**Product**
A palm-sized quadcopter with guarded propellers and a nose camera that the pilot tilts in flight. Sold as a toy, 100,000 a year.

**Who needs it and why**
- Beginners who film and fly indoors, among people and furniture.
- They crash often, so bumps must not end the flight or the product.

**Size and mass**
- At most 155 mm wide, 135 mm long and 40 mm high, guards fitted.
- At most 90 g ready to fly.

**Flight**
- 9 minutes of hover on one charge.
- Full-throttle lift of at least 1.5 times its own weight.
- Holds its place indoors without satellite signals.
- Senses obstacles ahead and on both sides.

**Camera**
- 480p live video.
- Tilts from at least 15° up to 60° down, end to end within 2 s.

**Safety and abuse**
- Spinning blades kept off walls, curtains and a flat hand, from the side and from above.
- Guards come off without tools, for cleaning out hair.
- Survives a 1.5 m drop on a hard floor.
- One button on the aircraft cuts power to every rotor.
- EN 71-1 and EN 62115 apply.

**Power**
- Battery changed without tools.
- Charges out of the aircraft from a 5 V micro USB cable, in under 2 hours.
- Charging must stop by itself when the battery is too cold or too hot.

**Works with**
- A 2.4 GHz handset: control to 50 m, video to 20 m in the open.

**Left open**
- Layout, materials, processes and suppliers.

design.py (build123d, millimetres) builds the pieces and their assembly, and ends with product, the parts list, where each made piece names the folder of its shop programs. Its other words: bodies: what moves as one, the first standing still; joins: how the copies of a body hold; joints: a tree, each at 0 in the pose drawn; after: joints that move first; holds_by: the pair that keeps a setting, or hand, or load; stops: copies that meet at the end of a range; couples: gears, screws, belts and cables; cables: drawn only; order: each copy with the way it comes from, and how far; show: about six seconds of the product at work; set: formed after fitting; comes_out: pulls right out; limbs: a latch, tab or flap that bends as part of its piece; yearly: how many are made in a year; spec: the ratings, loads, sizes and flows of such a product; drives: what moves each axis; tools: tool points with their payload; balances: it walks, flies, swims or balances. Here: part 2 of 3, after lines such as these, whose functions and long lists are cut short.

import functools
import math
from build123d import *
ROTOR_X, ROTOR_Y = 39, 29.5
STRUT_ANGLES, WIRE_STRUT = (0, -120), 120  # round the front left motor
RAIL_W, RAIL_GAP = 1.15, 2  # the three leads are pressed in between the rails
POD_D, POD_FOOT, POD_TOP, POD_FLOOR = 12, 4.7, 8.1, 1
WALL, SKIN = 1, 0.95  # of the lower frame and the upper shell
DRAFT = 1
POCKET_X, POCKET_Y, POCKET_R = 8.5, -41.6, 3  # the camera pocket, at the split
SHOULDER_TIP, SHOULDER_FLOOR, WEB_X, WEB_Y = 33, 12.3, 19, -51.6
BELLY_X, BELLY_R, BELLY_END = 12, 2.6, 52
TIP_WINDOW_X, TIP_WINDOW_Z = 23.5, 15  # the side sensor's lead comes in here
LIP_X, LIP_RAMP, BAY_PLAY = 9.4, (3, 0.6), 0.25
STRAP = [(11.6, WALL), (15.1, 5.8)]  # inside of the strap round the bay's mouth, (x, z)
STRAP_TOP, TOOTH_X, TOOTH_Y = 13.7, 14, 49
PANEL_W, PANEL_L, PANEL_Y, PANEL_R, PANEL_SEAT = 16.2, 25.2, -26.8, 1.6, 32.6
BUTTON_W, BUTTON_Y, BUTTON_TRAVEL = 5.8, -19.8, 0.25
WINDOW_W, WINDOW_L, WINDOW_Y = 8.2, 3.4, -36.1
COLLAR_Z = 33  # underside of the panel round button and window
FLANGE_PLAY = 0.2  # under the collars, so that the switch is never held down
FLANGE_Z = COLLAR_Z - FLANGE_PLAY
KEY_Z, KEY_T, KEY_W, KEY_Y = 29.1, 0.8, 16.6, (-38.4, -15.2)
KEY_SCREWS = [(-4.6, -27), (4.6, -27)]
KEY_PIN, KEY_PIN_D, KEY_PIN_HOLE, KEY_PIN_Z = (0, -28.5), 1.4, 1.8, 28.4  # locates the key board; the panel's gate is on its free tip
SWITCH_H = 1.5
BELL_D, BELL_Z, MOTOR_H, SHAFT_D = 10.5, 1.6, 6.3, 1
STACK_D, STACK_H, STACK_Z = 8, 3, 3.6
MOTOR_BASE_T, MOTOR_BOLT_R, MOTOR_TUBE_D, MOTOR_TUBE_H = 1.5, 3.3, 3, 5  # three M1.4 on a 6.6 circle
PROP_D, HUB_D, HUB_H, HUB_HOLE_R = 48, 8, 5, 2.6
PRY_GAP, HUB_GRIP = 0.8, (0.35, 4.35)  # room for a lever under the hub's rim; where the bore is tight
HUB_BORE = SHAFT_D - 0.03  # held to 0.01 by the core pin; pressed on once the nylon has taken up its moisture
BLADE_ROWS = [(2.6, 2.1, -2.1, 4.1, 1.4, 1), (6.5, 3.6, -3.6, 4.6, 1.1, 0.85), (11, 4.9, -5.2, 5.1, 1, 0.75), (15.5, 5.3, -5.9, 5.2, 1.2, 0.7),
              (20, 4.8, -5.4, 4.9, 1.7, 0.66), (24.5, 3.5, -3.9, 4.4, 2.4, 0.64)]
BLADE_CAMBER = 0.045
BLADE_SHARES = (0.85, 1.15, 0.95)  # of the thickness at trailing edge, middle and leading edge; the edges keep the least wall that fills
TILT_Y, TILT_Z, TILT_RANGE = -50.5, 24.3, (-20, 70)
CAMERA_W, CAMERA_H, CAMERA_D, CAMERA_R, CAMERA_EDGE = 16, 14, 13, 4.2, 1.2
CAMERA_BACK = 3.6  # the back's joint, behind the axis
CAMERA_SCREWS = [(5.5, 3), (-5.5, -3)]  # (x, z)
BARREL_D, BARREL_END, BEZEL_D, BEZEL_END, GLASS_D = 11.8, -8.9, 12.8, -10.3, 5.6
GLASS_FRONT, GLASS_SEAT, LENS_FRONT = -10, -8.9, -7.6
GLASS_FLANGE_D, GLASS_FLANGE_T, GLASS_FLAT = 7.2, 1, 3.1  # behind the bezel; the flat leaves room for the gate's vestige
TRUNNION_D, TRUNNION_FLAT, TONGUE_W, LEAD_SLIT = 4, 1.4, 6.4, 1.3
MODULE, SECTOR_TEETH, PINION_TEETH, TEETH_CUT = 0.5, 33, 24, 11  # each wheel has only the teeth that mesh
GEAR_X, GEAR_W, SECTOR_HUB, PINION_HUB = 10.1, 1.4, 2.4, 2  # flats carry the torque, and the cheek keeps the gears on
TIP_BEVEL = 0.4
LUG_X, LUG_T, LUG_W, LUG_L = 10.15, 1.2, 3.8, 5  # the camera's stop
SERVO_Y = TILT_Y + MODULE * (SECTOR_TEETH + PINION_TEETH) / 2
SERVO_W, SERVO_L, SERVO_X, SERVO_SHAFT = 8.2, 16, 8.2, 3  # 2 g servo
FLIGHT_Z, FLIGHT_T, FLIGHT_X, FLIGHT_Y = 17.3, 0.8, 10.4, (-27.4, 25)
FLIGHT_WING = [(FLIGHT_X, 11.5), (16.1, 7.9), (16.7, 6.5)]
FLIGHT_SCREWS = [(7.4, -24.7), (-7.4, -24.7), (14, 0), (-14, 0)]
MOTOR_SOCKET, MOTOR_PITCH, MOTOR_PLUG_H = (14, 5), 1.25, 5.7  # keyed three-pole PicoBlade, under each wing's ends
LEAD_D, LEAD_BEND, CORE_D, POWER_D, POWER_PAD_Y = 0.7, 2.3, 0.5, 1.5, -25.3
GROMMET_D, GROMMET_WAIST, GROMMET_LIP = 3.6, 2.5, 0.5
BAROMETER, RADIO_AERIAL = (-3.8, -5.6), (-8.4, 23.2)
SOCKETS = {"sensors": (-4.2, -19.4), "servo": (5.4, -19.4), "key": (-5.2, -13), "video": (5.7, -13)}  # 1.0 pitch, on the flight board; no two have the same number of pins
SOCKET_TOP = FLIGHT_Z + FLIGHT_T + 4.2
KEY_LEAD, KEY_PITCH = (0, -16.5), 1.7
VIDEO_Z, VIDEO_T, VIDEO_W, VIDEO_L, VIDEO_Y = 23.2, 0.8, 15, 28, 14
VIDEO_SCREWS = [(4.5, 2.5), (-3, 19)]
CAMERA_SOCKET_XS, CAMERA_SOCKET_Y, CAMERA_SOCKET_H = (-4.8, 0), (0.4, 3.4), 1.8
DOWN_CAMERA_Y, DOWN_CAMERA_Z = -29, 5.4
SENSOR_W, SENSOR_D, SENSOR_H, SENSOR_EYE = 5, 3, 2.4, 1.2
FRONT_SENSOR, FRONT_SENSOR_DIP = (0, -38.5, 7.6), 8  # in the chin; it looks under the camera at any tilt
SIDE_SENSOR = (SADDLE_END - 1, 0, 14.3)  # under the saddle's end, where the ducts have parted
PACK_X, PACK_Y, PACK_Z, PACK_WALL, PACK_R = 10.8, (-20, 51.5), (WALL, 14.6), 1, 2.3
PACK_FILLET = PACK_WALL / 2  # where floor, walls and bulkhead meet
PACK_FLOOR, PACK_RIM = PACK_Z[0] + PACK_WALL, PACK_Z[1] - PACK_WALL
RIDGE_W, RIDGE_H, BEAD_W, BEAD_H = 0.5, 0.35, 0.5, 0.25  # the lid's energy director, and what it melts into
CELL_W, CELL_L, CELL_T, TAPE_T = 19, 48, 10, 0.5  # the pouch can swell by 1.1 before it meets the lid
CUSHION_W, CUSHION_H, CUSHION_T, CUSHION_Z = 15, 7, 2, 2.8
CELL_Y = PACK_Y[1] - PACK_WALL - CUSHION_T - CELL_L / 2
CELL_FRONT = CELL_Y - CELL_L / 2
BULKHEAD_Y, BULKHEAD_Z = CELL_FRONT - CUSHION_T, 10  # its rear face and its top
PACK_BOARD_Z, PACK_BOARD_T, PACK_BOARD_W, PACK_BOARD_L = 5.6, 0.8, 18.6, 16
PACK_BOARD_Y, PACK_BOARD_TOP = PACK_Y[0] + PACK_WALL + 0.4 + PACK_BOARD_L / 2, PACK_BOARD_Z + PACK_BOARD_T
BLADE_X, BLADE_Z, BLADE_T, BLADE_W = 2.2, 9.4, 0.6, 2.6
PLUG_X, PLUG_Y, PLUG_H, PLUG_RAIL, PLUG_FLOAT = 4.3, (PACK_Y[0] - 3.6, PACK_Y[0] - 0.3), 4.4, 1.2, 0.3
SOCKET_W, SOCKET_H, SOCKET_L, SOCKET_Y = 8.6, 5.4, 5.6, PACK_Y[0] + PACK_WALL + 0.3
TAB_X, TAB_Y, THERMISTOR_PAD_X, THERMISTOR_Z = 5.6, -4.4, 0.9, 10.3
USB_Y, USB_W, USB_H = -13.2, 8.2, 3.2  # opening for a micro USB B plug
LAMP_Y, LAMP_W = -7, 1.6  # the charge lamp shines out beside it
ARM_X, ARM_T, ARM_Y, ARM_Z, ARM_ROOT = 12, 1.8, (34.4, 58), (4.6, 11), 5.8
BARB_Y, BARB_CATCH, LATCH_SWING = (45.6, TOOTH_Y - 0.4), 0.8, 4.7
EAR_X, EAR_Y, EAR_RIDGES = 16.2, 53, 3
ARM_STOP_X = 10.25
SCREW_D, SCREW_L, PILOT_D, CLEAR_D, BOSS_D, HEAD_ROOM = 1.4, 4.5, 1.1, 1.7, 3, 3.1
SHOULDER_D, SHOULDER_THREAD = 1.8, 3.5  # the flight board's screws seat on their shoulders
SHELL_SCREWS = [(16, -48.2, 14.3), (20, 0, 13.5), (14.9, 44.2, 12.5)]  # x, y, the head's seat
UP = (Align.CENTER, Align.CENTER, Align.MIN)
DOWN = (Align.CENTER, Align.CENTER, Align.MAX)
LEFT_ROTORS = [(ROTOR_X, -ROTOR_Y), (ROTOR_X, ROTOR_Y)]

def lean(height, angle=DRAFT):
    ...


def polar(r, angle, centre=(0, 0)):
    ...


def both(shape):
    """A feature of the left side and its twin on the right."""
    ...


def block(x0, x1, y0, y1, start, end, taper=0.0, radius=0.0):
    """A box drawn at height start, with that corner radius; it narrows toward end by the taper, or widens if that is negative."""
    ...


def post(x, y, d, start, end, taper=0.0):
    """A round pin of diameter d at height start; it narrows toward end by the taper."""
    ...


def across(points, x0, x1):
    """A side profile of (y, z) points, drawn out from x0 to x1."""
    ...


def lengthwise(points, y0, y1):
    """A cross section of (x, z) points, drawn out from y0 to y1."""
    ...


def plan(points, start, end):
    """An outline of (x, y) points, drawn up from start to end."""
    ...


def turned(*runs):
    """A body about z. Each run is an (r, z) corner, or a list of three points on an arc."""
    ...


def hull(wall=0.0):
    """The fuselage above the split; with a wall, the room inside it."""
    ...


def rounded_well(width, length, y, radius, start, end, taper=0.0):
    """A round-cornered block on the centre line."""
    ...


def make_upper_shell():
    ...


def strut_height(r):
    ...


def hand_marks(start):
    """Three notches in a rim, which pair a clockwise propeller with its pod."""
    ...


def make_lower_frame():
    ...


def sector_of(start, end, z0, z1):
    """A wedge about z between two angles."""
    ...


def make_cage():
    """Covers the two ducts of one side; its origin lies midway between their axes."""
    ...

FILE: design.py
def make_top_panel():
    with BuildPart() as hollow:
        add(rounded_well(PANEL_W - 2.1, PANEL_L - 2.1, PANEL_Y, 0.8, PANEL_SEAT - 1, 37))
        add(hull(SKIN), mode=Mode.INTERSECT)
        add(rounded_well(BUTTON_W + 2.5, BUTTON_W + 2.5, BUTTON_Y, 2, COLLAR_Z, 37), mode=Mode.SUBTRACT)  # collars
        add(rounded_well(WINDOW_W + 2.6, WINDOW_L + 2.6, WINDOW_Y, 2.2, COLLAR_Z, 37), mode=Mode.SUBTRACT)
    with BuildPart() as panel:
        add(rounded_well(PANEL_W, PANEL_L, PANEL_Y, PANEL_R, PANEL_SEAT, 37, DRAFT))
        add(hull(), mode=Mode.INTERSECT)
        add(hollow.part, mode=Mode.SUBTRACT)
        for x, y in KEY_SCREWS:
            add(post(x, y, BOSS_D, KEY_Z + KEY_T, 34.3, -0.6))
            add(post(x, y, PILOT_D, KEY_Z + KEY_T, KEY_Z + SCREW_L + 0.5), mode=Mode.SUBTRACT)
        add(post(*KEY_PIN, KEY_PIN_D, KEY_PIN_Z, 34.6, -0.6))
        chamfer(panel.edges().group_by(Axis.Z)[0], 0.15)
        add(rounded_well(BUTTON_W + 0.4, BUTTON_W + 0.4, BUTTON_Y, 1, 32, 37), mode=Mode.SUBTRACT)
        add(rounded_well(WINDOW_W + 0.4, WINDOW_L + 0.4, WINDOW_Y, 1.2, 32, 37), mode=Mode.SUBTRACT)
    return panel.part


def make_button():
    with BuildPart() as button:
        add(rounded_well(BUTTON_W, BUTTON_W, BUTTON_Y, 0.8, FLANGE_Z, 37))
        add(hull(), mode=Mode.INTERSECT)
        add(rounded_well(BUTTON_W + 1.6, BUTTON_W + 1.6, BUTTON_Y, 1.6, FLANGE_Z - 0.9, FLANGE_Z))  # flange
        add(post(0, BUTTON_Y, 5, FLANGE_Z - 0.9, FLANGE_Z + 0.4, 3), mode=Mode.SUBTRACT)
        add(post(0, BUTTON_Y, 1.8, KEY_Z + KEY_T + SWITCH_H, FLANGE_Z + 0.5, -DRAFT))
    return button.part


def make_status_window():
    with BuildPart() as window:
        add(rounded_well(WINDOW_W, WINDOW_L, WINDOW_Y, 1, FLANGE_Z, 37))
        add(hull(), mode=Mode.INTERSECT)
        add(rounded_well(WINDOW_W + 2.4, WINDOW_L + 1, WINDOW_Y, 1.2, FLANGE_Z - 1, FLANGE_Z))  # flange
        add(rounded_well(WINDOW_W - 2, WINDOW_L - 2, WINDOW_Y, 0.5, FLANGE_Z - 1, FLANGE_Z + 1, 2), mode=Mode.SUBTRACT)
        add(both(block(4, 5, WINDOW_Y - 1, WINDOW_Y + 1, KEY_Z + KEY_T, FLANGE_Z - 1, -DRAFT)))  # stand on the key board
    return window.part


# ---------------------------------------------------------------- rotors

def camber_line(row, past=0.0):
    """Trailing edge, middle and leading edge of a blade that lies along +x, run on past its edges."""
    r, lead, trail, lead_z, trail_z, _ = row
    rise = (lead_z - trail_z) / (lead - trail)
    return [Vector(r, trail - past, trail_z - past * rise), Vector(r, (lead + trail) / 2, (lead_z + trail_z) / 2 + BLADE_CAMBER * (lead - trail)), Vector(r, lead + past, lead_z + past * rise)]


def blade_section(row):
    thick = [Vector(0, 0, row[5] * share / 2) for share in BLADE_SHARES]
    with BuildLine() as outline:
        upper, lower = ([p + t * side for p, t in zip(camber_line(row), thick)] for side in (1, -1))
        ThreePointArc(*upper)
        Line(upper[2], lower[2])
        ThreePointArc(*lower[::-1])
        Line(lower[0], upper[0])
    return outline.wire()


def hub_relief():
    """Above its grip the bore runs clear of the shaft."""
    return post(0, 0, SHAFT_D + 0.15, HUB_GRIP[1], HUB_H + 1, -0.6)


def make_propeller_ccw():
    """Turns anticlockwise, seen from above."""
    with BuildPart() as blade:
        add(Solid.make_loft([blade_section(row) for row in BLADE_ROWS]))
        Cylinder(PROP_D / 2, 20, rotation=(0, 0, 180), mode=Mode.INTERSECT)
    with BuildPart() as propeller:
        add(post(0, 0, HUB_D, PRY_GAP, HUB_H, 0.6).rotate(Axis.Z, 60))
        fillet(propeller.edges().group_by(Axis.Z)[-1], 0.3)
        add([blade.part.rotate(Axis.Z, angle) for angle in (0, 120, 240)])
        Cylinder(2, HUB_H - 1, align=UP)
        add(turned((1.4, 0), (HUB_D / 2 - 0.7, 0), (HUB_D / 2 - 0.75, HUB_H - 0.8), (1.45, HUB_H - 0.8)), mode=Mode.SUBTRACT)
        with Locations((0, 0, HUB_H)), PolarLocations(HUB_HOLE_R - 0.1, 2, 30):
            Cylinder(0.55, 1.1, align=DOWN, mode=Mode.SUBTRACT)
        add(turned((0, 0), (SHAFT_D / 2 + 0.3, 0), *[(HUB_BORE / 2, z) for z in HUB_GRIP], (0, HUB_GRIP[1])), mode=Mode.SUBTRACT)  # tight on the 1 mm shaft
        add(hub_relief(), mode=Mode.SUBTRACT)
    return propeller.part


def make_propeller_cw():
    with BuildPart() as propeller:
        add(make_propeller_ccw().mirror(Plane.XZ))
        add([mark & post(0, 0, HUB_D + 1, 0, HUB_H) for mark in hand_marks(PRY_GAP)], mode=Mode.SUBTRACT)
    return propeller.part


def make_motor_base():
    """The leads leave along +x."""
    with BuildPart() as base:
        Cylinder(BELL_D / 2 + 0.15, MOTOR_BASE_T, align=UP)
        Cylinder(MOTOR_TUBE_D / 2, MOTOR_TUBE_H, align=UP)
        Cylinder(1, MOTOR_TUBE_H, align=UP, mode=Mode.SUBTRACT)
        with PolarLocations(MOTOR_BOLT_R, 3, 60):
            Cylinder(SCREW_D / 2, MOTOR_BASE_T, align=UP, mode=Mode.SUBTRACT)
        add(block(3, 6, -1.3, 1.3, 0.3, MOTOR_BASE_T), mode=Mode.SUBTRACT)
    return base.part


def make_motor_bush():
    with BuildPart() as bush:
        Cylinder(1, 1.5, align=UP)
        Cylinder(SHAFT_D / 2 + 0.02, 1.5, align=UP, mode=Mode.SUBTRACT)
    return bush.part


def make_motor_stator():
    """Nine wound teeth on a stack of 8 x 3."""
    with BuildPart() as stator, Locations((0, 0, STACK_Z)):
        Cylinder(STACK_D / 2, STACK_H)
        Cylinder(STACK_D / 2 - 0.5, STACK_H + 0.7)
        Cylinder(MOTOR_TUBE_D / 2, STACK_H + 1, mode=Mode.SUBTRACT)
        with PolarLocations(3.2, 9):
            Box(2.2, 0.4, STACK_H + 1, mode=Mode.SUBTRACT)
    return stator.part


def make_motor_magnet():
    with BuildPart() as ring, Locations((0, 0, STACK_Z)):
        Cylinder(BELL_D / 2 - 0.35, STACK_H + 0.4)
        Cylinder(STACK_D / 2 + 0.2, STACK_H + 0.4, mode=Mode.SUBTRACT)
    return ring.part


def make_motor_bell():
    """With the shaft, and the clip that takes its thrust."""
    inner, r = BELL_D / 2 - 0.35, SHAFT_D / 2
    with BuildPart() as bell:
        add(turned((0, -0.6), (r, -0.6), (r, -0.35), (0.95, -0.35), (0.95, -0.05), (r, -0.05), (r, MOTOR_TUBE_H + 0.05), (1.2, MOTOR_TUBE_H + 0.05), (1.2, MOTOR_H - 0.6), (inner, MOTOR_H - 0.6),
                   (inner, BELL_Z), (BELL_D / 2, BELL_Z), (BELL_D / 2, MOTOR_H - 0.5), (BELL_D / 2 - 0.5, MOTOR_H), (r, MOTOR_H), (r, MOTOR_H + 4.3), (r - 0.2, MOTOR_H + 4.6), (0, MOTOR_H + 4.6)))
        with BuildSketch(Plane.XY.offset(MOTOR_H)), PolarLocations(3.5, 4, 45):
            SlotOverall(3.2, 1.5, rotation=90)
        extrude(amount=-0.6, mode=Mode.SUBTRACT)
    return bell.part


# ---------------------------------------------------------------- camera, about its tilt axis

def camera_block(wall=0.0):
    """The housing's rounded outside; it narrows both ways from the axis."""
    with BuildPart() as body:
        with BuildSketch(Plane.YZ) as profile:
            half_d, half_h, drop = CAMERA_D / 2 - wall, CAMERA_H / 2 - wall, lean(CAMERA_D / 2, 1.5)
            Polygon((-half_d, drop - half_h), (0, -half_h), (half_d, drop - half_h), (half_d, half_h - drop), (0, half_h), (-half_d, half_h - drop), align=None)
            fillet([v for v in profile.vertices() if abs(v.X) > 1], CAMERA_R - wall)
        side = CAMERA_W / 2 - wall
        extrude(amount=side + 0.1, both=True)
        fillet([e for e in body.edges() if abs(e.center().X) > side], CAMERA_EDGE - wall)
        add(plan([(side - 0.15, -8), (side, 0), (side - 0.15, 8), (0.15 - side, 8), (-side, 0), (0.15 - side, -8)], -9, 9), mode=Mode.INTERSECT)
    return body.part


def along_y(shape):
    """Lays a body drawn about z along the lens axis: its z becomes y."""
    return shape.rotate(Axis.X, -90)


def along_x(shape):
    return shape.rotate(Axis.Y, 90)


def camera_room():
    """Drawn from the back."""
    with BuildPart() as room:
        add(along_y(block(1.25 - CAMERA_W / 2, CAMERA_W / 2 - 1.25, -5.7, 5.7, CAMERA_BACK + 0.2, -CAMERA_D / 2, DRAFT)))
        add(across([(5, -6), (5, 6), (-3, 6), (1 - CAMERA_D / 2, 3.4), (1 - CAMERA_D / 2, -3.4), (-3, -6)], -9, 9), mode=Mode.INTERSECT)
    return room.part


def lead_slit():
    """Opens the right trunnion and wall toward the back, so that the camera's lead is laid in with its plug on."""
    end, mouth = -LUG_X - LUG_T - 1, LEAD_SLIT / 2 + lean(CAMERA_D / 2, 1.5)
    with BuildPart() as slit:
        with BuildSketch(Plane.YZ.offset(end)):
            with BuildLine():
                Polyline((0, LEAD_SLIT / 2), (CAMERA_D / 2, mouth), (CAMERA_D / 2, -mouth), (0, -LEAD_SLIT / 2))
                ThreePointArc((0, -LEAD_SLIT / 2), (-LEAD_SLIT / 2, 0), (0, LEAD_SLIT / 2))
            make_face()
        extrude(amount=-6 - end)
    return slit.part


def make_camera_shell():
    collar = POCKET_X + 0.05
    with BuildPart() as bosses:
        add([along_y(post(x, -z, BOSS_D + 0.2, CAMERA_BACK, -7, -0.6)) for x, z in CAMERA_SCREWS])
        add(camera_block(0.4), mode=Mode.INTERSECT)
    with BuildPart() as shell:
        add(camera_block())
        add(block(-9, 9, CAMERA_BACK, 9, -9, 9), mode=Mode.SUBTRACT)
        add(along_y(post(0, 0, BARREL_D, BARREL_END, -3, -DRAFT)))
        add(along_x(post(0, 0, TRUNNION_D + 1.6, -collar, collar)))
        add(along_x(post(0, 0, TRUNNION_D, -LUG_X - LUG_T, GEAR_X + SECTOR_HUB - 0.2)))
        add(block(GEAR_X, 13, -3, 3, TRUNNION_FLAT, 3), mode=Mode.SUBTRACT)  # keys the sector
        add(block(-LUG_X - LUG_T, -LUG_X, -LUG_W / 2, LUG_W / 2, 0, LUG_L))
        add(camera_room(), mode=Mode.SUBTRACT)
        add(along_y(post(0, 0, BARREL_D - 2, BARREL_END, -CAMERA_D / 2 - 0.05)), mode=Mode.SUBTRACT)
        add(along_y(post(0, 0, 6.2, BARREL_END, -4)), mode=Mode.SUBTRACT)
        add(bosses.part)
        for x, z in CAMERA_SCREWS:
            add(along_y(post(x, -z, PILOT_D, CAMERA_BACK, CAMERA_BACK - SCREW_L + 0.2)), mode=Mode.SUBTRACT)
        add(lead_slit(), mode=Mode.SUBTRACT)
        add(along_x(post(0, 0, 1.4, 6, 13)), mode=Mode.SUBTRACT)
    return shell.part


def make_camera_back():
    with BuildPart() as back:
        add(camera_block())
        add(block(-9, 9, -9, CAMERA_BACK, -9, 9), mode=Mode.SUBTRACT)
        add(along_y(block(-3.3, 3.3, -5.55, 5.55, CAMERA_BACK, CAMERA_BACK - 1, 3)))  # locates in the shell
        add(along_y(block(-2.4, 2.4, -4.5, 4.5, CAMERA_BACK - 1, CAMERA_BACK + 1.3, 3)), mode=Mode.SUBTRACT)
        for x, z in CAMERA_SCREWS:
            add(along_y(block(x - 1.3, x + 1.3, -0.1 * z, 1.4 * z, CAMERA_BACK - 0.1, CAMERA_BACK + 1.5, 3)), mode=Mode.SUBTRACT)  # cored beside each screw
            add(along_y(post(x, -z, CLEAR_D, 0, 9)), mode=Mode.SUBTRACT)
            add(along_y(post(x, -z, HEAD_ROOM, CAMERA_BACK + WALL, 9)), mode=Mode.SUBTRACT)
    return back.part


def make_lens_bezel():
    """A dished face inside a raised bead."""
    outer, seat, spigot, bead = BEZEL_D / 2, GLASS_D / 2 + 0.05, BARREL_D / 2 - 1.05, BEZEL_D / 2 - 1
    with BuildPart() as bezel:
        add(along_y(turned((seat, GLASS_SEAT), (seat, BEZEL_END + 0.45), (bead - 0.35, BEZEL_END + 0.25), (bead - 0.2, BEZEL_END), (bead + 0.15, BEZEL_END), (bead + 0.3, BEZEL_END + 0.25),
                           (outer - 0.25, BEZEL_END + 0.25), (outer, BEZEL_END + 0.55), (outer, BARREL_END), (spigot, BARREL_END), (spigot, BARREL_END + 1.1), (spigot - 0.3, BARREL_END + 1.4),
                           (spigot - 0.95, BARREL_END + 1.4), (spigot - 1, GLASS_SEAT))))
    return bezel.part


def make_lens_window():
    """Goes into the bezel from behind, as far as its flange."""
    with BuildPart() as window:
        add(along_y(post(0, 0, GLASS_D, GLASS_SEAT, GLASS_FRONT)))
        chamfer(window.edges().sort_by(Axis.Y)[0], 0.15)
        with BuildSketch(Plane.XZ.offset(-GLASS_SEAT)):
            add(keyed_bore(GLASS_FLANGE_D, GLASS_FLAT), rotation=180)
        extrude(amount=-GLASS_FLANGE_T)
    return window.part


def make_front_camera():
    """Sensor board, holder and M6 lens, which ends short of the window."""
    front = LENS_FRONT
    with BuildPart() as camera:
        add(along_y(turned((0, front), (1.6, front + 0.2), (1.6, front), (3, front), (3, -1.5), (0, -1.5))))
        add(block(-3.6, 3.6, -2, 1.6, -3.6, 3.6))
        add(block(-3.7, 3.7, 1.6, CAMERA_BACK - 1, -4.6, 4.6))
    return camera.part


def gear_outline(teeth, first, count, backlash=0.1):
    """Involute teeth of 20 degrees in the sketch plane; the first is centred at that angle."""
    pitch_r, pressure = MODULE * teeth / 2, math.radians(20)
    base_r, root_r, tip_r = pitch_r * math.cos(pressure), pitch_r - 1.25 * MODULE, pitch_r + MODULE
    involute = lambda r: math.tan(a := math.acos(min(1, base_r / r))) - a
    half = lambda r: math.degrees((math.pi * MODULE - backlash) / (4 * pitch_r) + involute(pitch_r) - involute(r))
    radii = (max(base_r, root_r + 0.1), pitch_r, tip_r)
    with BuildSketch() as wheel:
        Circle(root_r)
        with BuildSketch(mode=Mode.PRIVATE) as tooth:
            with BuildLine():
                flanks = [[polar(r, side * half(r)) for r in radii] for side in (-1, 1)]
                feet = [polar(root_r - 0.2, side * (half(radii[0]) + 0.6)) for side in (-1, 1)]
                for flank in flanks:
                    ThreePointArc(*flank)
                Line(flanks[0][2], flanks[1][2])
                Polyline(flanks[0][0], *feet, flanks[1][0])
            make_face()
        add([tooth.sketch.rotate(Axis.Z, first + 360 * k / teeth) for k in range(count)])
    return wheel.sketch


def keyed_bore(d, flat):
    with BuildSketch() as bore:
        Circle(d / 2)
        with Locations((0, flat)):
            Rectangle(d, d, align=(Align.CENTER, Align.MIN), mode=Mode.SUBTRACT)
    return bore.sketch


def make_tilt_sector():
    """In the XY plane, +x toward the pinion."""
    step = 360 / SECTOR_TEETH
    first = -step * round(sum(TILT_RANGE) / 2 / step + (TEETH_CUT - 1) / 2)
    start, end = first - step / 2, first + step * (TEETH_CUT - 0.5)
    with BuildPart() as sector:
        extrude(gear_outline(SECTOR_TEETH, first, TEETH_CUT), GEAR_W)
        add(sector_of(start, end, -1, 3), mode=Mode.INTERSECT)
        add(post(0, 0, MODULE * (SECTOR_TEETH + 2) + 2 * (GEAR_W - TIP_BEVEL), 0, GEAR_W, 45), mode=Mode.INTERSECT)  # the tips clear the cheek's chamfer
        Cylinder(TRUNNION_D / 2 + 1.2, SECTOR_HUB, align=UP)
        extrude(keyed_bore(TRUNNION_D - 0.06, TRUNNION_FLAT - 0.02), SECTOR_HUB, mode=Mode.SUBTRACT)
        chamfer([e for e in sector.edges().group_by(Axis.Z)[0] if e.center().length < TRUNNION_D / 2 + 0.1], 0.3)
    return sector.part


def make_servo_pinion():
    """In the XY plane, -x toward the sector."""
    step = 360 / PINION_TEETH
    with BuildPart() as pinion:
        extrude(gear_outline(PINION_TEETH, 180 - 2.5 * step, TEETH_CUT), GEAR_W)
        add(post(0, 0, SERVO_SHAFT + 2.2, -0.8, PINION_HUB))
        extrude(keyed_bore(SERVO_SHAFT - 0.06, 1.08), PINION_HUB, both=True, mode=Mode.SUBTRACT)
        chamfer([e for e in pinion.edges().group_by(Axis.Z)[0] if e.center().length < SERVO_SHAFT / 2 + 0.1], 0.3)
    return pinion.part


def make_servo_case():
    """About its output, which points along +x."""
    with BuildPart() as case:
        add(block(-SERVO_X, SERVO_X, -SERVO_W / 2, SERVO_W / 2, SERVO_W / 2 - SERVO_L, SERVO_W / 2))
        fillet(case.edges().filter_by(Axis.X), 0.5)
        add(along_x(post(0, 0, 6, SERVO_X, SERVO_X + 0.8)))
        add(along_x(post(0, 0, SERVO_SHAFT + 0.08, SERVO_X - 4, 12)), mode=Mode.SUBTRACT)
        add(along_x(post(0, 0, SERVO_SHAFT + 1.1, SERVO_X - 3.05, SERVO_X - 1.95)), mode=Mode.SUBTRACT)
    return case.part


def make_servo_output():
    with BuildPart() as output:
        add(along_x(post(0, 0, SERVO_SHAFT, SERVO_X - 3.9, GEAR_X + PINION_HUB - 0.2)))
        add(along_x(post(0, 0, SERVO_SHAFT + 1, SERVO_X - 3, SERVO_X - 2)))
        add(block(GEAR_X - 0.8, 13, -2, 2, 1.1, 2), mode=Mode.SUBTRACT)
    return output.part


# ---------------------------------------------------------------- electrics

def flight_outline():
    wing = [(x, -y) for x, y in FLIGHT_WING] + FLIGHT_WING[::-1]
    left = [(FLIGHT_X - 0.8, FLIGHT_Y[0]), (FLIGHT_X, FLIGHT_Y[0] + 0.8), *wing, (FLIGHT_X, FLIGHT_Y[1] - 0.8), (FLIGHT_X - 0.8, FLIGHT_Y[1])]
    return left + [(-x, y) for x, y in left[::-1]]


def make_flight_board():
    with BuildPart() as board:
        add(plan(flight_outline(), 0, FLIGHT_T))
        with Locations(*FLIGHT_SCREWS):
            Cylinder(GROMMET_WAIST / 2, FLIGHT_T, align=UP, mode=Mode.SUBTRACT)
    return board.part


def make_key_board():
    with BuildPart() as board:
        add(block(-KEY_W / 2, KEY_W / 2, *KEY_Y, 0, KEY_T))
        with Locations(*KEY_SCREWS):
            Cylinder(CLEAR_D / 2, KEY_T, align=UP, mode=Mode.SUBTRACT)
        with Locations(KEY_PIN):
            Cylinder(KEY_PIN_HOLE / 2, KEY_T, align=UP, mode=Mode.SUBTRACT)
    return board.part


def make_battery_board():
    with BuildPart() as board:
        Box(PACK_BOARD_W, PACK_BOARD_L, PACK_BOARD_T, align=UP)
    return board.part


def make_switch_body():
    with BuildPart() as body:
        Box(4.2, 3.2, 1.1, align=UP)
        add(post(0, 0, 2.08, 0.4, 1.1), mode=Mode.SUBTRACT)
    return body.part


def make_switch_plunger():
    with BuildPart() as plunger:
        add(post(0, 0, 2, 0.4 + BUTTON_TRAVEL, SWITCH_H))
    return plunger.part


def make_video_module():
    """Its chips face up, between the bosses. The two camera sockets are underneath, in reach while the canopy lies open."""
    with BuildPart() as module:
        add(rounded_well(VIDEO_W, VIDEO_L, VIDEO_Y, 1, 0, VIDEO_T))
        add(block(-4, 4, 7.5, 15.5, VIDEO_T, VIDEO_T + 1))
        add(block(0, 5, 18, 22, VIDEO_T, VIDEO_T + 0.9))
        add(block(-2, 1.2, 24, 26.5, VIDEO_T, VIDEO_T + 0.7))
        for x in CAMERA_SOCKET_XS:
            add(block(x - 2.2, x + 2.2, *CAMERA_SOCKET_Y, -CAMERA_SOCKET_H, 0))
        with Locations(*VIDEO_SCREWS):
            Cylinder(CLEAR_D / 2, VIDEO_T, align=UP, mode=Mode.SUBTRACT)
    return module.part


def make_down_camera():
    with BuildPart() as camera:
        Box(6, 6, 3, align=UP)
        add(turned((0, -2.2), (1.3, -2.1), (1.3, -2.3), (2.3, -2.3), (2.3, 0), (0, 0)))
    return camera.part


def make_obstacle_sensor():
    """Emitter and receiver look along -y, each from a well of its own."""
    with BuildPart() as sensor:
        Box(SENSOR_W, SENSOR_D, SENSOR_H, align=UP)
        for x in (-SENSOR_EYE, SENSOR_EYE):
            add(along_y(post(x, -SENSOR_H / 2, 1.8, -SENSOR_D / 2, 0.6 - SENSOR_D / 2)), mode=Mode.SUBTRACT)
            add(along_y(post(x, -SENSOR_H / 2, 1.4, 0.6 - SENSOR_D / 2, 0.2 - SENSOR_D / 2, 30)))
    return sensor.part


def make_grommet():
    """As fitted: the screw's shoulder squeezes each lip from 0.65 to 0.5."""
    bore, lip, waist = SHOULDER_D / 2, GROMMET_D / 2, GROMMET_WAIST / 2
    with BuildPart() as grommet:
        add(turned((bore, -GROMMET_LIP), (lip, -GROMMET_LIP), (lip, 0), (waist, 0), (waist, FLIGHT_T), (lip, FLIGHT_T), (lip, FLIGHT_T + GROMMET_LIP), (bore, FLIGHT_T + GROMMET_LIP)))
    return grommet.part


def make_barometer_foam():
    with BuildPart() as foam:
        Box(4.6, 4.6, 2.4, align=UP)
        Box(2.6, 3, 1.1, align=UP, mode=Mode.SUBTRACT)
    return foam.part


def make_battery_plug():
    """Its two rails float in the frame's cradle, shut in by the flight board, which it reaches only by its leads. Two blades point aft."""
    foot, tip = BLADE_Z - PLUG_H / 2, PACK_Y[0] + 5
    with BuildPart() as blade:
        add(plan([(BLADE_X + side * half, y) for side in (1, -1) for half, y in ((BLADE_T / 2, PLUG_Y[1]), (BLADE_T / 2, tip - 0.8), (0.08, tip))[::side]], BLADE_Z - BLADE_W / 2, BLADE_Z + BLADE_W / 2))
        add(across([(y, BLADE_Z + side * half) for side in (1, -1) for half, y in ((BLADE_W / 2, PLUG_Y[1]), (BLADE_W / 2, tip - 0.8), (0.7, tip))[::side]], 0, PLUG_X), mode=Mode.INTERSECT)
    with BuildPart() as plug:
        add(block(-PLUG_X, PLUG_X, *PLUG_Y, foot, foot + PLUG_H))
        add(both(block(PLUG_X - 0.6, PLUG_X + PLUG_RAIL, PLUG_Y[0], PLUG_Y[0] + PLUG_RAIL, foot, FLIGHT_Z - PLUG_FLOAT)))
        add(both(blade.part))
    return plug.part


def make_battery_socket():
    front, foot = SOCKET_Y, PACK_BOARD_TOP
    with BuildPart() as socket:
        add(block(-SOCKET_W / 2, SOCKET_W / 2, front, front + SOCKET_L, foot, foot + SOCKET_H))
        add(both(block(BLADE_X - BLADE_T / 2, BLADE_X + BLADE_T / 2, front, front + SOCKET_L - 1, BLADE_Z - BLADE_W / 2 - 0.3, BLADE_Z + BLADE_W / 2 + 0.3)), mode=Mode.SUBTRACT)
        add(both(plan([(BLADE_X - 0.9, front), (BLADE_X + 0.9, front), (BLADE_X, front + 1.2)], BLADE_Z - BLADE_W / 2 - 0.3, BLADE_Z + BLADE_W / 2 + 0.3)), mode=Mode.SUBTRACT)
    return socket.part


def make_cell():
    with BuildPart() as cell:
        Box(CELL_W, CELL_L, CELL_T, align=UP)
        fillet(cell.edges().filter_by(Axis.Y), 2)
    return cell.part


def make_thermistor():
    with BuildPart() as thermistor:
        Box(3, 0.8, 2, align=(Align.CENTER, Align.MAX, Align.MIN))
    return thermistor.part


def make_cell_pad():
    with BuildPart() as pad:
        Box(14, 36, TAPE_T, align=UP)
    return pad.part


def make_cell_cushion():
    with BuildPart() as cushion:
        Box(CUSHION_W, CUSHION_H, CUSHION_T, align=UP)
    return cushion.part


def pack_plan(wall, start, end, taper=0.0):
    """The battery's outline at its rim, less a wall."""
    return rounded_well(2 * (PACK_X - wall), PACK_Y[1] - PACK_Y[0] - 2 * wall, sum(PACK_Y) / 2, PACK_R - wall, start, end, taper)


def pack_block(wall):
    """The tray's outside, upright above the arms; with a wall, the room inside it."""
    with BuildPart() as body:
        add(pack_plan(wall, PACK_RIM if wall else ARM_Z[1], PACK_Z[0] + wall, 0.6))
        fillet(body.edges().group_by(Axis.Z)[0], PACK_FILLET + PACK_WALL - wall)
        if not wall:
            add(pack_plan(0, ARM_Z[1], PACK_RIM))
    return body.part


def pack_room():
    """The room inside the tray, less the bulkhead; all its corners are rounded."""
    with BuildPart() as room:
        add(pack_plan(PACK_WALL, PACK_RIM, PACK_FLOOR, 0.6))
        add(block(-PACK_X, PACK_X, BULKHEAD_Y - PACK_WALL, BULKHEAD_Y - 0.07, BULKHEAD_Z, PACK_FLOOR - 0.2, -0.5), mode=Mode.SUBTRACT)
        on_floor = lambda edge: edge.center().Z < PACK_FLOOR + 0.1
        at_bulkhead = lambda edge: abs(edge.center().Y - BULKHEAD_Y) < 2 * PACK_WALL and edge.center().Z < BULKHEAD_Z - 1
        fillet([e for e in room.edges() if on_floor(e) or at_bulkhead(e)], PACK_FILLET)
    return room.part


def pack_openings():
    """For the plug's two blades in front; for the charging socket and its lamp in the left side."""
    blades = both(block(BLADE_X - 0.9, BLADE_X + 0.9, PACK_Y[0] - 1, PACK_Y[0] + 1.2, BLADE_Z - BLADE_W / 2 - 0.4, BLADE_Z + BLADE_W / 2 + 0.4))
    side = [block(PACK_X - 1.2, PACK_X + 1, y - width / 2, y + width / 2, PACK_BOARD_Z + 0.2 - height, PACK_BOARD_Z + 0.2) for y, width, height in ((USB_Y, USB_W, USB_H), (LAMP_Y, LAMP_W, LAMP_W))]
    return blades, side

def latch_arm():
    """The left arm: a root on the tray's wall, a barb with a ramp, and a ridged ear that stands behind the frame."""
    (root, end), outer, tip = ARM_Y, ARM_X + ARM_T, TOOTH_X + BARB_CATCH
    pitch = (end - EAR_Y - 1.4) / EAR_RIDGES
    ridges = [point for k in range(EAR_RIDGES) for point in ((EAR_X - 0.4, end - pitch * (EAR_RIDGES - k)), (EAR_X, end - pitch * (EAR_RIDGES - k - 0.5)))]
    outline = [(PACK_X - 0.6, root - ARM_ROOT), (outer, root - 1.5), (outer, BARB_Y[0]), (tip, BARB_Y[1] - 0.5), (tip, BARB_Y[1]), (outer, BARB_Y[1]), (outer, EAR_Y - 0.4),
               *ridges, (EAR_X - 0.4, end), (EAR_X - 1.8, end), (EAR_X - 1.8, EAR_Y + 2.6), (ARM_X, EAR_Y + 0.4), (ARM_X, root), (PACK_X - 0.6, root)]
    with BuildPart() as arm:
        with BuildSketch(Plane.XY.offset(ARM_Z[1])) as top:
            Polygon(*outline, align=None)
            fillet(top.vertices().sort_by_distance((ARM_X, root, 0))[0], 0.6)
        extrude(amount=ARM_Z[0] - ARM_Z[1], taper=0.6)
        add(lengthwise([(outer - 0.2, ARM_Z[0] - 0.1), (tip + 0.3, ARM_Z[0] - 0.1), (tip + 0.3, STRAP[1][1] + 0.6)], BARB_Y[0] - 0.5, BARB_Y[1] + 0.5), mode=Mode.SUBTRACT)  # clears the strap's slope
    return arm.part


def make_battery_tray():
    """Closed all round the cell. A bulkhead parts the cell from the board."""
    front, rear = PACK_BOARD_Y - PACK_BOARD_L / 2, PACK_BOARD_Y + PACK_BOARD_L / 2
    blades, side = pack_openings()
    with BuildPart() as tray:
        add(pack_block(0))
        add(both(latch_arm()))
        add(both(block(ARM_STOP_X - 1.1, ARM_STOP_X, PACK_Y[1] - 1.6, EAR_Y + 0.2, *ARM_Z[::-1], 0.6)))  # each arm's stop
        add(pack_room(), mode=Mode.SUBTRACT)
        for x in (-5, 5):  # the board's seats
            add(block(x - 0.45, x + 0.45, front - 0.8, front + 0.5, PACK_BOARD_Z, PACK_FLOOR - 0.3, -0.6))
            add(block(x - 0.45, x + 0.45, rear - 0.8, rear + 0.8, PACK_BOARD_Z, PACK_FLOOR - 0.3, -0.6))
        for y in (front + 0.75, rear - 1.6):  # and its guides
            add(both(block(PACK_BOARD_W / 2 + 0.15, PACK_X - 0.6, y - 0.45, y + 0.45, PACK_BOARD_TOP, PACK_FLOOR + 0.1, -0.6)))
        add([*blades, *side], mode=Mode.SUBTRACT)
    return tray.part


def weld_ridge():
    """Stands under the lid's edge as moulded, and melts into the tray's rim."""
    slope = math.degrees(math.atan((RIDGE_W / 2 - 0.05) / RIDGE_H))
    with BuildPart() as ridge:
        add(pack_plan((PACK_WALL - RIDGE_W) / 2, PACK_RIM, PACK_RIM - RIDGE_H, slope))
        add(pack_plan((PACK_WALL + RIDGE_W) / 2, PACK_RIM, PACK_RIM - RIDGE_H, -slope), mode=Mode.SUBTRACT)
    return ridge.part


def lid_plate():
    """Nothing stands under it over the cell."""
    run, rise = LIP_RAMP
    with BuildPart() as rib:  # locates in the tray, at both ends
        add(pack_plan(PACK_WALL + 0.1, PACK_RIM, PACK_RIM - 0.8))
        add(pack_plan(2 * PACK_WALL + 0.1, PACK_RIM, PACK_RIM - 0.8), mode=Mode.SUBTRACT)
        add(block(-PACK_X, PACK_X, PACK_BOARD_Y - 3, CELL_Y + CELL_L / 2 + 0.4, 0, 20), mode=Mode.SUBTRACT)
    with BuildPart() as lid:
        add(pack_plan(0, PACK_RIM, PACK_Z[1]))
        chamfer(lid.edges().group_by(Axis.Z)[-1], 0.2)
        add(across([(PACK_Y[0], PACK_Z[1] - 0.35), (PACK_Y[0] + run, PACK_Z[1]), (PACK_Y[0], PACK_Z[1] + rise)], -BELLY_X, BELLY_X), mode=Mode.SUBTRACT)  # lead-in
        add(rib.part)
        add(both(block(7.8, 8.9, PACK_BOARD_Y - 6.6, PACK_BOARD_Y - 4.8, PACK_BOARD_TOP, PACK_RIM, -0.6)))  # hold the board on its seats
        add(block(-3, 3, SOCKET_Y + SOCKET_L + 0.15, SOCKET_Y + SOCKET_L + 1.15, BLADE_Z - 0.6, PACK_RIM, -0.6))  # takes the plug's push
    return lid.part


def make_battery_lid():
    """As welded: the energy director has run into a bead inside the tray's rim."""
    with BuildPart() as lid:
        add(pack_plan(PACK_WALL + 0.02, PACK_RIM, PACK_RIM - BEAD_H))
        add(pack_plan(PACK_WALL + BEAD_W, PACK_RIM, PACK_RIM - BEAD_H), mode=Mode.SUBTRACT)
        add(lid_plate())
    return lid.part


def screw(length, head_d, head_h, point):
    with BuildPart() as body:
        add(turned((0, -length), (0.15 if point > 0.5 else SCREW_D / 2 - point, -length), (SCREW_D / 2, point - length), (SCREW_D / 2, 0), (head_d / 2, 0), (head_d / 2, head_h * 0.55), (head_d * 0.35, head_h), (0, head_h)))
        with Locations((0, 0, head_h)):  # cross recess
            Box(1.5, 0.35, head_h, mode=Mode.SUBTRACT)
            Box(0.35, 1.5, head_h, mode=Mode.SUBTRACT)
    return body.part


def make_tapping_screw():
    return screw(SCREW_L, 2.7, 1.16, 1.12)


def make_shoulder_screw():
    grip = FLIGHT_T + 2 * GROMMET_LIP
    with BuildPart() as body:
        add(screw(grip + SHOULDER_THREAD, 3.4, 0.9, 0.6))
        Cylinder(SHOULDER_D / 2, grip, align=DOWN)
    return body.part


def make_motor_screw():
    return screw(2.5, 2.4, 0.8, 0.2)


# ---------------------------------------------------------------- places

ROTORS = {"front left": (ROTOR_X, -ROTOR_Y), "front right": (-ROTOR_X, -ROTOR_Y), "rear right": (-ROTOR_X, ROTOR_Y), "rear left": (ROTOR_X, ROTOR_Y)}
LEAD_WAYS = (WIRE_STRUT, 180 - WIRE_STRUT, WIRE_STRUT - 180, -WIRE_STRUT)
MOTORS = [Location((x, y, POD_TOP), (0, 0, way)) for (x, y), way in zip(ROTORS.values(), LEAD_WAYS)]
PROPS = [Location((x, y, POD_TOP + MOTOR_H), (0, 0, 90)) for x, y in ROTORS.values()]
TILT, SERVO = Location((0, TILT_Y, TILT_Z)), Location((0, SERVO_Y, TILT_Z))
ON_SHAFT = Plane.YZ.offset(GEAR_X).location
HEAD_DOWN = Rot(180, 0, 0)
SENSORS = [Location(FRONT_SENSOR, (FRONT_SENSOR_DIP, 0, 0)), *[Location((side * SIDE_SENSOR[0], *SIDE_SENSOR[1:]), (0, 0, side * 90)) for side in (1, -1)]]
SHELL_HOLES = [(side * x, y, seat) for x, y, seat in SHELL_SCREWS for side in (1, -1)]

if __name__ == "__main__":
    cage, cw, ccw = make_cage(), make_propeller_cw(), make_propeller_ccw()
    base, bush, stator, magnet, bell = make_motor_base(), make_motor_bush(), make_motor_stator(), make_motor_magnet(), make_motor_bell()
    tapping, shoulder_screw, motor_screw = make_tapping_screw(), make_shoulder_screw(), make_motor_screw()
    grommet, sensor, cushion = make_grommet(), make_obstacle_sensor(), make_cell_cushion()
    assembly = Compound(children=[
        make_lower_frame(),  # Lower frame-1
        make_upper_shell(),  # Upper shell-1
        Pos(ROTOR_X, 0, 0) * cage,  # Cage-1
        Pos(-ROTOR_X, 0, 0) * Rot(0, 0, 180) * cage,  # Cage-2
        make_top_panel(),  # Top panel-1
        make_button(),  # Button-1
        make_status_window(),  # Status window-1
        *[place * base for place in MOTORS],  # Motor base
        *[place * Pos(0, 0, z) * bush for place in MOTORS for z in (0, MOTOR_TUBE_H - 1.5)],  # Motor bush
        *[place * stator for place in MOTORS],  # Motor stator
        *[place * magnet for place in MOTORS],  # Motor magnet
        *[place * bell for place in MOTORS],  # Motor bell
        *[place * Pos(*polar(MOTOR_BOLT_R, angle), -POD_FLOOR) * HEAD_DOWN * motor_screw for place in MOTORS for angle in (60, 180, 300)],  # Motor screw
        *[place * cw for place in PROPS[::2]],  # Propeller CW
        *[place * ccw for place in PROPS[1::2]],  # Propeller CCW
        TILT * make_camera_shell(),  # Camera shell-1
        TILT * make_camera_back(),  # Camera back-1
        TILT * make_lens_bezel(),  # Lens bezel-1
        TILT * make_lens_window(),  # Lens window-1
        TILT * make_front_camera(),  # Front camera-1
        TILT * ON_SHAFT * make_tilt_sector(),  # Tilt sector-1
        SERVO * make_servo_case(),  # Servo case-1
        SERVO * make_servo_output(),  # Servo output-1
        SERVO * ON_SHAFT * make_servo_pinion(),  # Servo pinion-1
        Pos(0, 0, FLIGHT_Z) * make_flight_board(),  # Flight board-1
        *[Pos(x, y, FLIGHT_Z) * grommet for x, y in FLIGHT_SCREWS],  # Grommet
        Pos(*BAROMETER, FLIGHT_Z + FLIGHT_T) * make_barometer_foam(),  # Barometer foam-1
        make_battery_plug(),  # Battery plug-1
        Pos(0, 0, KEY_Z) * make_key_board(),  # Key board-1
        Pos(0, BUTTON_Y, KEY_Z + KEY_T) * make_switch_body(),  # Switch body-1
        Pos(0, BUTTON_Y, KEY_Z + KEY_T) * make_switch_plunger(),  # Switch plunger-1
        Pos(0, 0, VIDEO_Z) * make_video_module(),  # Video module-1
        Pos(0, DOWN_CAMERA_Y, DOWN_CAMERA_Z) * make_down_camera(),  # Down camera-1
        *[place * sensor for place in SENSORS],  # Obstacle sensor
        make_battery_tray(),  # Battery tray-1
        make_battery_lid(),  # Battery lid-1
        Pos(0, CELL_Y, PACK_FLOOR) * make_cell_pad(),  # Cell pad-1
        Pos(0, CELL_Y, PACK_FLOOR + TAPE_T) * make_cell(),  # Cell-1
        *[Pos(0, CELL_Y + end * CELL_L / 2, CUSHION_Z + CUSHION_H / 2) * Rot(-end * 90, 0, 0) * cushion for end in (-1, 1)],  # Cell cushion
        Pos(0, CELL_FRONT, THERMISTOR_Z) * make_thermistor(),  # Thermistor-1
        Pos(0, PACK_BOARD_Y, PACK_BOARD_Z) * make_battery_board(),  # Battery board-1
        make_battery_socket(),  # Battery socket-1
        *[Pos(x, y, FLIGHT_Z + FLIGHT_T + GROMMET_LIP) * shoulder_screw for x, y in FLIGHT_SCREWS],  # Shoulder screw
        *[Pos(*place) * HEAD_DOWN * tapping for place in SHELL_HOLES],  # Tapping screw
        *[Pos(x, y, KEY_Z) * HEAD_DOWN * tapping for x, y in KEY_SCREWS],  # Tapping screw
        *[Pos(x, y, VIDEO_Z) * HEAD_DOWN * tapping for x, y in VIDEO_SCREWS],  # Tapping screw
        *[TILT * Pos(x, CAMERA_BACK + WALL, z) * Rot(-90, 0, 0) * tapping for x, z in CAMERA_SCREWS],  # Tapping screw
    ])


GREY, BLACK = "#4c4d50 plastic", "#1d1d1f plastic"
MOTOR = "brushless outrunner motor 0803, 10000 KV, 0.36 ohm, 3.7 V 3.5 A, shaft 1, with three-pole plug"
SERVO_UNIT = "micro servo 2 g, 3.7 V, 0.016 N m, 180 deg, with potentiometer"
SWITCH = "tactile switch 4.2 x 3.2 x 1.5, surface mount, 1.6 N"


def copies(piece, *numbers):
    return [f"{piece}-{n}" for n in numbers]


def motor_parts(n):
    return [f"Motor {part}-{n}" for part in ("base", "stator", "magnet", "bell")] + copies("Motor bush", 2 * n - 1, 2 * n)


def put(names, way=None, travel=30):
    step = {"put": [names] if isinstance(names, str) else names}
    return {**step, "from": way, "travel": travel} if way else step


def cable(d, colour, *points, body="frame"):
    return {"d": d, "finish": f"{colour} rubber", "through": [[body, p] for p in points]}


def motor_lead(x, y, k):
    """Lead k of a motor: up the twin strut, through the duct wall and the shoulder, and by a slack loop up into its plug under the flight board."""
    aside, pin, mouth = (k - 1) * (RAIL_GAP - LEAD_D) / 2, -MOTOR_SOCKET[1] - (k - 1) * MOTOR_PITCH, FLIGHT_Z - MOTOR_PLUG_H
    on_strut = lambda r, z: (*polar(aside, WIRE_STRUT + 90, polar(r, WIRE_STRUT, LEFT_ROTORS[0])), z)
    over = [polar(LEAD_BEND, angle, (MOTOR_SOCKET[0] + 3 * LEAD_BEND, mouth)) for angle in (100, 140)]
    under = [polar(LEAD_BEND, angle, (MOTOR_SOCKET[0] + LEAD_BEND, mouth)) for angle in range(0, -181, -30)]
    loop = [(px, pin, pz) for px, pz in (*over, *under, (MOTOR_SOCKET[0], mouth + 1.5), (MOTOR_SOCKET[0], FLIGHT_Z))]
    way = [on_strut(3.2, POD_TOP + 0.9), on_strut(7, POD_TOP + 0.9), on_strut(11, strut_height(11) + 0.55), on_strut(21, strut_height(21) + 0.55), on_strut(25.2, 14.1), on_strut(27.6, 14.2),
           (22.6 - 0.3 * k, -3.8 - 0.9 * k, 14.1), *loop]
    return cable(LEAD_D, "black", *[(math.copysign(px, x), py if y < 0 else -py, pz) for px, py, pz in way])


def power_lead(x, colour):
    """20 AWG, from the floating plug round the flight board's front edge."""
    top = FLIGHT_Z + FLIGHT_T + POWER_D / 2
    radius = (top - BLADE_Z) / 2
    bend = [(x, *polar(radius, angle, (FLIGHT_Y[0] + 0.9, BLADE_Z + radius))) for angle in range(270, 89, -45)]
    return cable(POWER_D, colour, (x, PLUG_Y[0], BLADE_Z), *bend, (x, POWER_PAD_Y, top - 0.1))


def service_loop(x, out, z):
    """Under the video module and back into a camera socket, so that the canopy can be laid 60 mm off while it is plugged in."""
    mouth = VIDEO_Z - CAMERA_SOCKET_H / 2
    turn = [(*polar((out - x) / 2, math.copysign(angle, out - x), ((out + x) / 2, 18.6)), z) for angle in range(0, 181, 30)]
    return [(out, 2, z), (out, 10, z), (out, 17, z), *turn, (x, 17, z + 0.1), (x, 10, mouth - 0.3), (x, CAMERA_SOCKET_Y[1], mouth)]


def into_socket(name, aside, way):
    """An arch that comes along y (way is 1 or -1) and drops into the plug."""
    x, y = SOCKETS[name]
    return [(x + aside, y - way * along, SOCKET_TOP + rise) for along, rise in ((2.6, 2.6), (0.75, 1.85), (0, 0), (0, -3.7))]


def servo_lead(aside, colour):
    x = SOCKETS["servo"][0] + aside
    return cable(CORE_D, colour, (x - 2.6, SERVO_Y + SERVO_W / 2, 26.4), (x - 1.4, -27, 26), *into_socket("servo", aside, 1))


def key_lead(aside, colour):
    """With a loop that lets the canopy be lifted."""
    hole, y, x = KEY_LEAD[0] + aside * KEY_PITCH, KEY_LEAD[1], SOCKETS["key"][0] + aside
    return cable(CORE_D, colour, (hole, y, KEY_Z), (hole - 0.2, y + 0.7, 27.5), (hole - 0.9, y + 2.7, 26.9), ((hole + x) / 2, y + 6, 28.6), (x + 0.8, -6.8, 29.6), (x + 0.2, -4.4, 28.9),
                 (x, -3.6, 27.2), (x, -4.5, 25.5), (x, -6.4, 25), *into_socket("key", aside, -1))


def video_lead(aside, colour):
    """From the module's rear end, for the same reason."""
    x, rear = SOCKETS["video"][0] + aside, VIDEO_Y + VIDEO_L / 2
    pad = x - 0.2 * (aside + 2)
    return cable(CORE_D, colour, (pad, rear - 3, VIDEO_Z), (pad, rear - 3.9, 21.8), (pad, rear - 6.5, 21), (pad, 10, 21), (x, 0, 21), (x, -4.5, 22), (x, -7.6, 24.2), *into_socket("video", aside, -1))


def sensor_lead(k):
    x, y, z = SENSORS[k].position
    if not x:
        return cable(CORE_D, "grey", (0, y + SENSOR_D / 2 - 0.2, z + 1.8), (-1.4, -34.6, z + 2.2), (-3.2, -32, 11), (-3.7, -30.4, 16), (-3.8, -29, 21), (-4.2, -25.6, 24.6), *into_socket("sensors", -0.5, 1))
    side = math.copysign(1, x)
    shoulder_way = [(abs(x) - SENSOR_D / 2, 0, z + 1), (42, 0, z + 0.6), (SHOULDER_TIP + 2, 0, TIP_WINDOW_Z - 0.8), (30, 0, TIP_WINDOW_Z - 0.8), (26.2, -0.7, 14.8), (23.2, -2.6, 16.4), (20, -3.2, 17.9),
                    (17, -3.2, 19.1), (12, -3.6, 20.9), (7, -8, 21.2)]
    to_plug = [(2.6, -9, 21.6), (0.5, -11.6, 23), (-1.1, -14.6, 24.8)] if side > 0 else [(-3.2, -9, 21.6), (-0.9, -11.6, 22.8), (-1.7, -14.6, 24.4)]
    return cable(CORE_D, "grey", *[(side * px, py, pz) for px, py, pz in shoulder_way], *to_plug, *into_socket("sensors", 2 + side / 2, -1))


ABOVE, BELOW, AFT, AHEAD, LEFT = [0, 0, 1], [0, 0, -1], [0, 1, 0], [0, -1, 0], [1, 0, 0]
PROPELLERS = ["Propeller CW-1", "Propeller CCW-1", "Propeller CW-2", "Propeller CCW-2"]
CUSHIONS = copies("Cell cushion", 1, 2)
LATCHES = {"left latch": 1, "right latch": -1}
SPIN = 2880


product = {
    "name": "Brushless camera quadcopter with caged propellers",
    "yearly": 100000,
    "balances": True,
    "pieces": {
        "Lower frame": {"folder": "lower_frame", "material": "ABS", "finish": "#38393b plastic"},
        "Upper shell": {"folder": "upper_shell", "material": "ABS", "finish": GREY},
        "Cage": {"folder": "cage", "material": "PA6-GF30", "finish": "#2a2a2c plastic"},
        "Top panel": {"folder": "top_panel", "material": "ABS", "finish": GREY},
        "Button": {"folder": "button", "material": "ABS", "finish": "#3c3d40 plastic"},
        "Status window": {"folder": "status_window", "material": "PC", "finish": "#55565a plastic"},
        "Propeller CW": {"folder": "propeller_cw", "material": "PA6", "finish": "#5a5b5e plastic"},
        "Propeller CCW": {"folder": "propeller_ccw", "material": "PA6", "finish": "#5a5b5e plastic"},
        "Camera shell": {"folder": "camera_shell", "material": "ABS", "finish": BLACK},
        "Camera back": {"folder": "camera_back", "material": "ABS", "finish": BLACK},
        "Lens bezel": {"folder": "lens_bezel", "material": "ABS", "finish": BLACK},
        "Lens window": {"folder": "lens_window", "material": "acrylic", "finish": "clear"},
        "Tilt sector": {"folder": "tilt_sector", "material": "acetal (POM)", "finish": "white plastic"},
        "Servo pinion": {"folder": "servo_pinion", "material": "PA6", "finish": "white plastic"},
        "Battery tray": {"folder": "battery_tray", "material": "ABS", "finish": "#38393b plastic"},
        "Battery lid": {"folder": "battery_lid", "material": "ABS", "finish": "#38393b plastic", "set": True},
        "Cell pad": {"folder": "cell_pad", "material": "foam", "finish": "black foam"},
        "Cell cushion": {"folder": "cell_cushion", "material": "foam", "finish": "black foam"},
        "Barometer foam": {"bought": "open-cell foam cap for a barometer, 4.6 x 4.6 x 2.4, self-adhesive", "material": "foam", "finish": "black foam", "grams": 0.005},
        "Flight board": {"folder": "flight_board", "material": "FR4", "finish": "green"},
        "Key board": {"folder": "key_board", "material": "FR4", "finish": "green"},
        "Battery board": {"folder": "battery_board", "material": "FR4", "finish": "green"},
        "Motor base": {"bought": MOTOR, "material": "aluminium", "finish": "black anodised", "grams": 0.35,
                       "threads": [{"male": False, "d": SCREW_D, "pitch": 0.3, "from": [*polar(MOTOR_BOLT_R, a), 0], "to": [*polar(MOTOR_BOLT_R, a), MOTOR_BASE_T]} for a in (60, 180, 300)]},
        "Motor bush": {"bought": MOTOR, "material": "sintered bronze", "finish": "bronze", "grams": 0.02},
        "Motor stator": {"bought": MOTOR, "material": "copper on silicon steel", "finish": "copper", "grams": 1},
        "Motor magnet": {"bought": MOTOR, "material": "neodymium magnet", "finish": "nickel", "grams": 0.45},
        "Motor bell": {"bought": MOTOR, "material": "steel", "finish": "nickel", "grams": 0.62},
        "Servo case": {"bought": SERVO_UNIT, "material": "ABS", "finish": BLACK, "grams": 1.9},
        "Servo output": {"bought": SERVO_UNIT, "material": "acetal", "finish": "white plastic", "grams": 0.1},
        "Front camera": {"bought": "camera module 480p with M6 lens, 3.3 V 0.15 W", "material": "glass and plastic", "finish": "#24343c plastic", "grams": 0.7},
        "Down camera": {"bought": "optical flow camera module 480p, 3.3 V 0.1 W", "material": "glass and plastic", "finish": BLACK, "grams": 0.3},
        "Video module": {"bought": "Wi-Fi video transmitter module for two cameras, 2.4 GHz, 3.7 V 0.8 W", "material": "FR4", "finish": "#1c4f8a plastic", "grams": 1.4},
        "Obstacle sensor": {"bought": "infrared obstacle sensor, emitter and receiver in separate wells, 40 deg beam, 3 V 20 mA", "material": "plastic", "finish": "#2a1418 plastic", "grams": 0.06},
        "Switch body": {"bought": SWITCH, "material": "PA6", "finish": "nickel", "grams": 0.04},
        "Switch plunger": {"bought": SWITCH, "material": "PA6", "finish": BLACK, "grams": 0.01},
        "Cell": {"bought": "lithium polymer pouch cell 101948, 3.7 V, 0.85 Ah, 25 C", "material": "foil pouch, lithium polymer", "finish": "silver foil", "grams": 18.3},
        "Thermistor": {"bought": "film NTC thermistor 100 k on leads, 3 x 2 x 0.8", "material": "ceramic in polyimide", "finish": "#b8792a plastic", "grams": 0.01},
        "Battery plug": {"bought": "two-blade battery plug 15 A, floating, on leads", "material": "brass in nylon", "finish": BLACK, "grams": 0.45},
        "Battery socket": {"bought": "two-pole battery socket 15 A, board mount", "material": "brass in nylon", "finish": BLACK, "grams": 0.4},
        "Grommet": {"bought": "silicone damping grommet, bore 1.8, for a 2.5 hole in a 0.8 mm board", "material": "silicone", "finish": "black rubber", "grams": 0.015},
        "Tapping screw": {"bought": "TAPPING 1.4x4.5"},
        "Shoulder screw": {"bought": "shoulder screw for plastics 1.4 x 3.5, shoulder 1.8 x 1.8, cross recess", "material": "steel", "finish": "zinc steel", "grams": 0.12,
                           "threads": [{"male": True, "d": SCREW_D, "pitch": -0.45, "from": [0, 0, -FLIGHT_T - 2 * GROMMET_LIP], "to": [0, 0, -FLIGHT_T - 2 * GROMMET_LIP - SHOULDER_THREAD]}]},
        "Motor screw": {"bought": "pan head screw M1.4 x 2.5, cross recess, with locking patch", "material": "steel", "finish": "blackened steel", "grams": 0.05,
                        "threads": [{"male": True, "d": SCREW_D, "pitch": 0.3, "from": [0, 0, 0], "to": [0, 0, -2.5]}]},
    },
    "bodies": {
        "frame": ["Lower frame-1"],
        **{f"{name} rotor": [f"Motor bell-{n}", f"Motor magnet-{n}", PROPELLERS[n - 1]] for n, name in enumerate(ROTORS, 1)},
        "camera": ["Camera shell-1", "Camera back-1", "Lens bezel-1", "Lens window-1", "Front camera-1", "Tilt sector-1", *copies("Tapping screw", 11, 12)],
        "servo shaft": ["Servo output-1", "Servo pinion-1"],
        "button": ["Button-1", "Switch plunger-1"],  # the button only rests on the plunger, and lifts through its play without it
        "battery": ["Battery tray-1", "Battery lid-1", "Cell pad-1", "Cell-1", *CUSHIONS, "Thermistor-1", "Battery board-1", "Battery socket-1"],
    },
    "joins": [
        *[[propeller, f"Motor bell-{n}", "press"] for n, propeller in enumerate(PROPELLERS, 1)],
        *[[cage, "Lower frame-1", "snap"] for cage in copies("Cage", 1, 2)],
        ["Lens bezel-1", "Camera shell-1", "glue"], ["Lens window-1", "Lens bezel-1", "glue"], ["Front camera-1", "Camera back-1", "glue"],  # two-part epoxy, which does not fog the window
        ["Tilt sector-1", "Camera shell-1", "press"], ["Servo pinion-1", "Servo output-1", "press"],
        *[[part, "Lower frame-1", "glue"] for part in ("Down camera-1", *copies("Obstacle sensor", 1, 2, 3))],
        ["Barometer foam-1", "Flight board-1", "glue"], ["Switch body-1", "Key board-1", "solder"],
        ["Battery socket-1", "Battery board-1", "solder"], ["Cell pad-1", "Battery tray-1", "glue"], ["Cell-1", "Cell pad-1", "glue"],
        *[[part, "Cell-1", "glue"] for part in ("Thermistor-1", *CUSHIONS)], ["Battery lid-1", "Battery tray-1", "weld"],
    ],
    "joints": [
        *[{"name": f"{name} rotor", "type": "hinge", "on": "frame", "moves": f"{name} rotor", "at": [x, y, POD_TOP], "axis": ABOVE} for name, (x, y) in ROTORS.items()],
        {"name": "camera tilt", "type": "hinge", "on": "frame", "moves": "camera", "at": [0, TILT_Y, TILT_Z], "axis": LEFT, "range": list(TILT_RANGE)},
        {"name": "servo shaft", "type": "hinge", "on": "frame", "moves": "servo shaft", "at": [0, SERVO_Y, TILT_Z], "axis": LEFT},
        {"name": "button", "type": "slide", "on": "frame", "moves": "button", "at": [0, BUTTON_Y, COLLAR_Z], "axis": BELOW, "range": [-FLANGE_PLAY, BUTTON_TRAVEL], "holds_by": ["Switch plunger-1", "Switch body-1"]},
        {"name": "battery", "type": "slide", "on": "frame", "moves": "battery", "at": [0, PACK_Y[0], BLADE_Z], "axis": AFT, "range": [0, 80], "comes_out": True, "after": {name: LATCH_SWING for name in LATCHES}},
    ],
    "limbs": [{"name": name, "of": "Battery tray-1", "box": [[x, y, z] for x, y, z in zip(sorted((side * (ARM_X - 0.2), side * (EAR_X + 0.5))), (ARM_Y[0], ARM_Y[1] + 0.5), (ARM_Z[0] - 0.5, ARM_Z[1] + 0.5))],
               "at": [side * (ARM_X + ARM_T / 2), ARM_Y[0], sum(ARM_Z) / 2], "axis": [0, 0, side], "range": [0, LATCH_SWING]} for name, side in LATCHES.items()],
    "couples": [{"follows": "servo shaft", "drive": "camera tilt", "ratio": -SECTOR_TEETH / PINION_TEETH, "between": ["Servo pinion-1", "Tilt sector-1"]}],
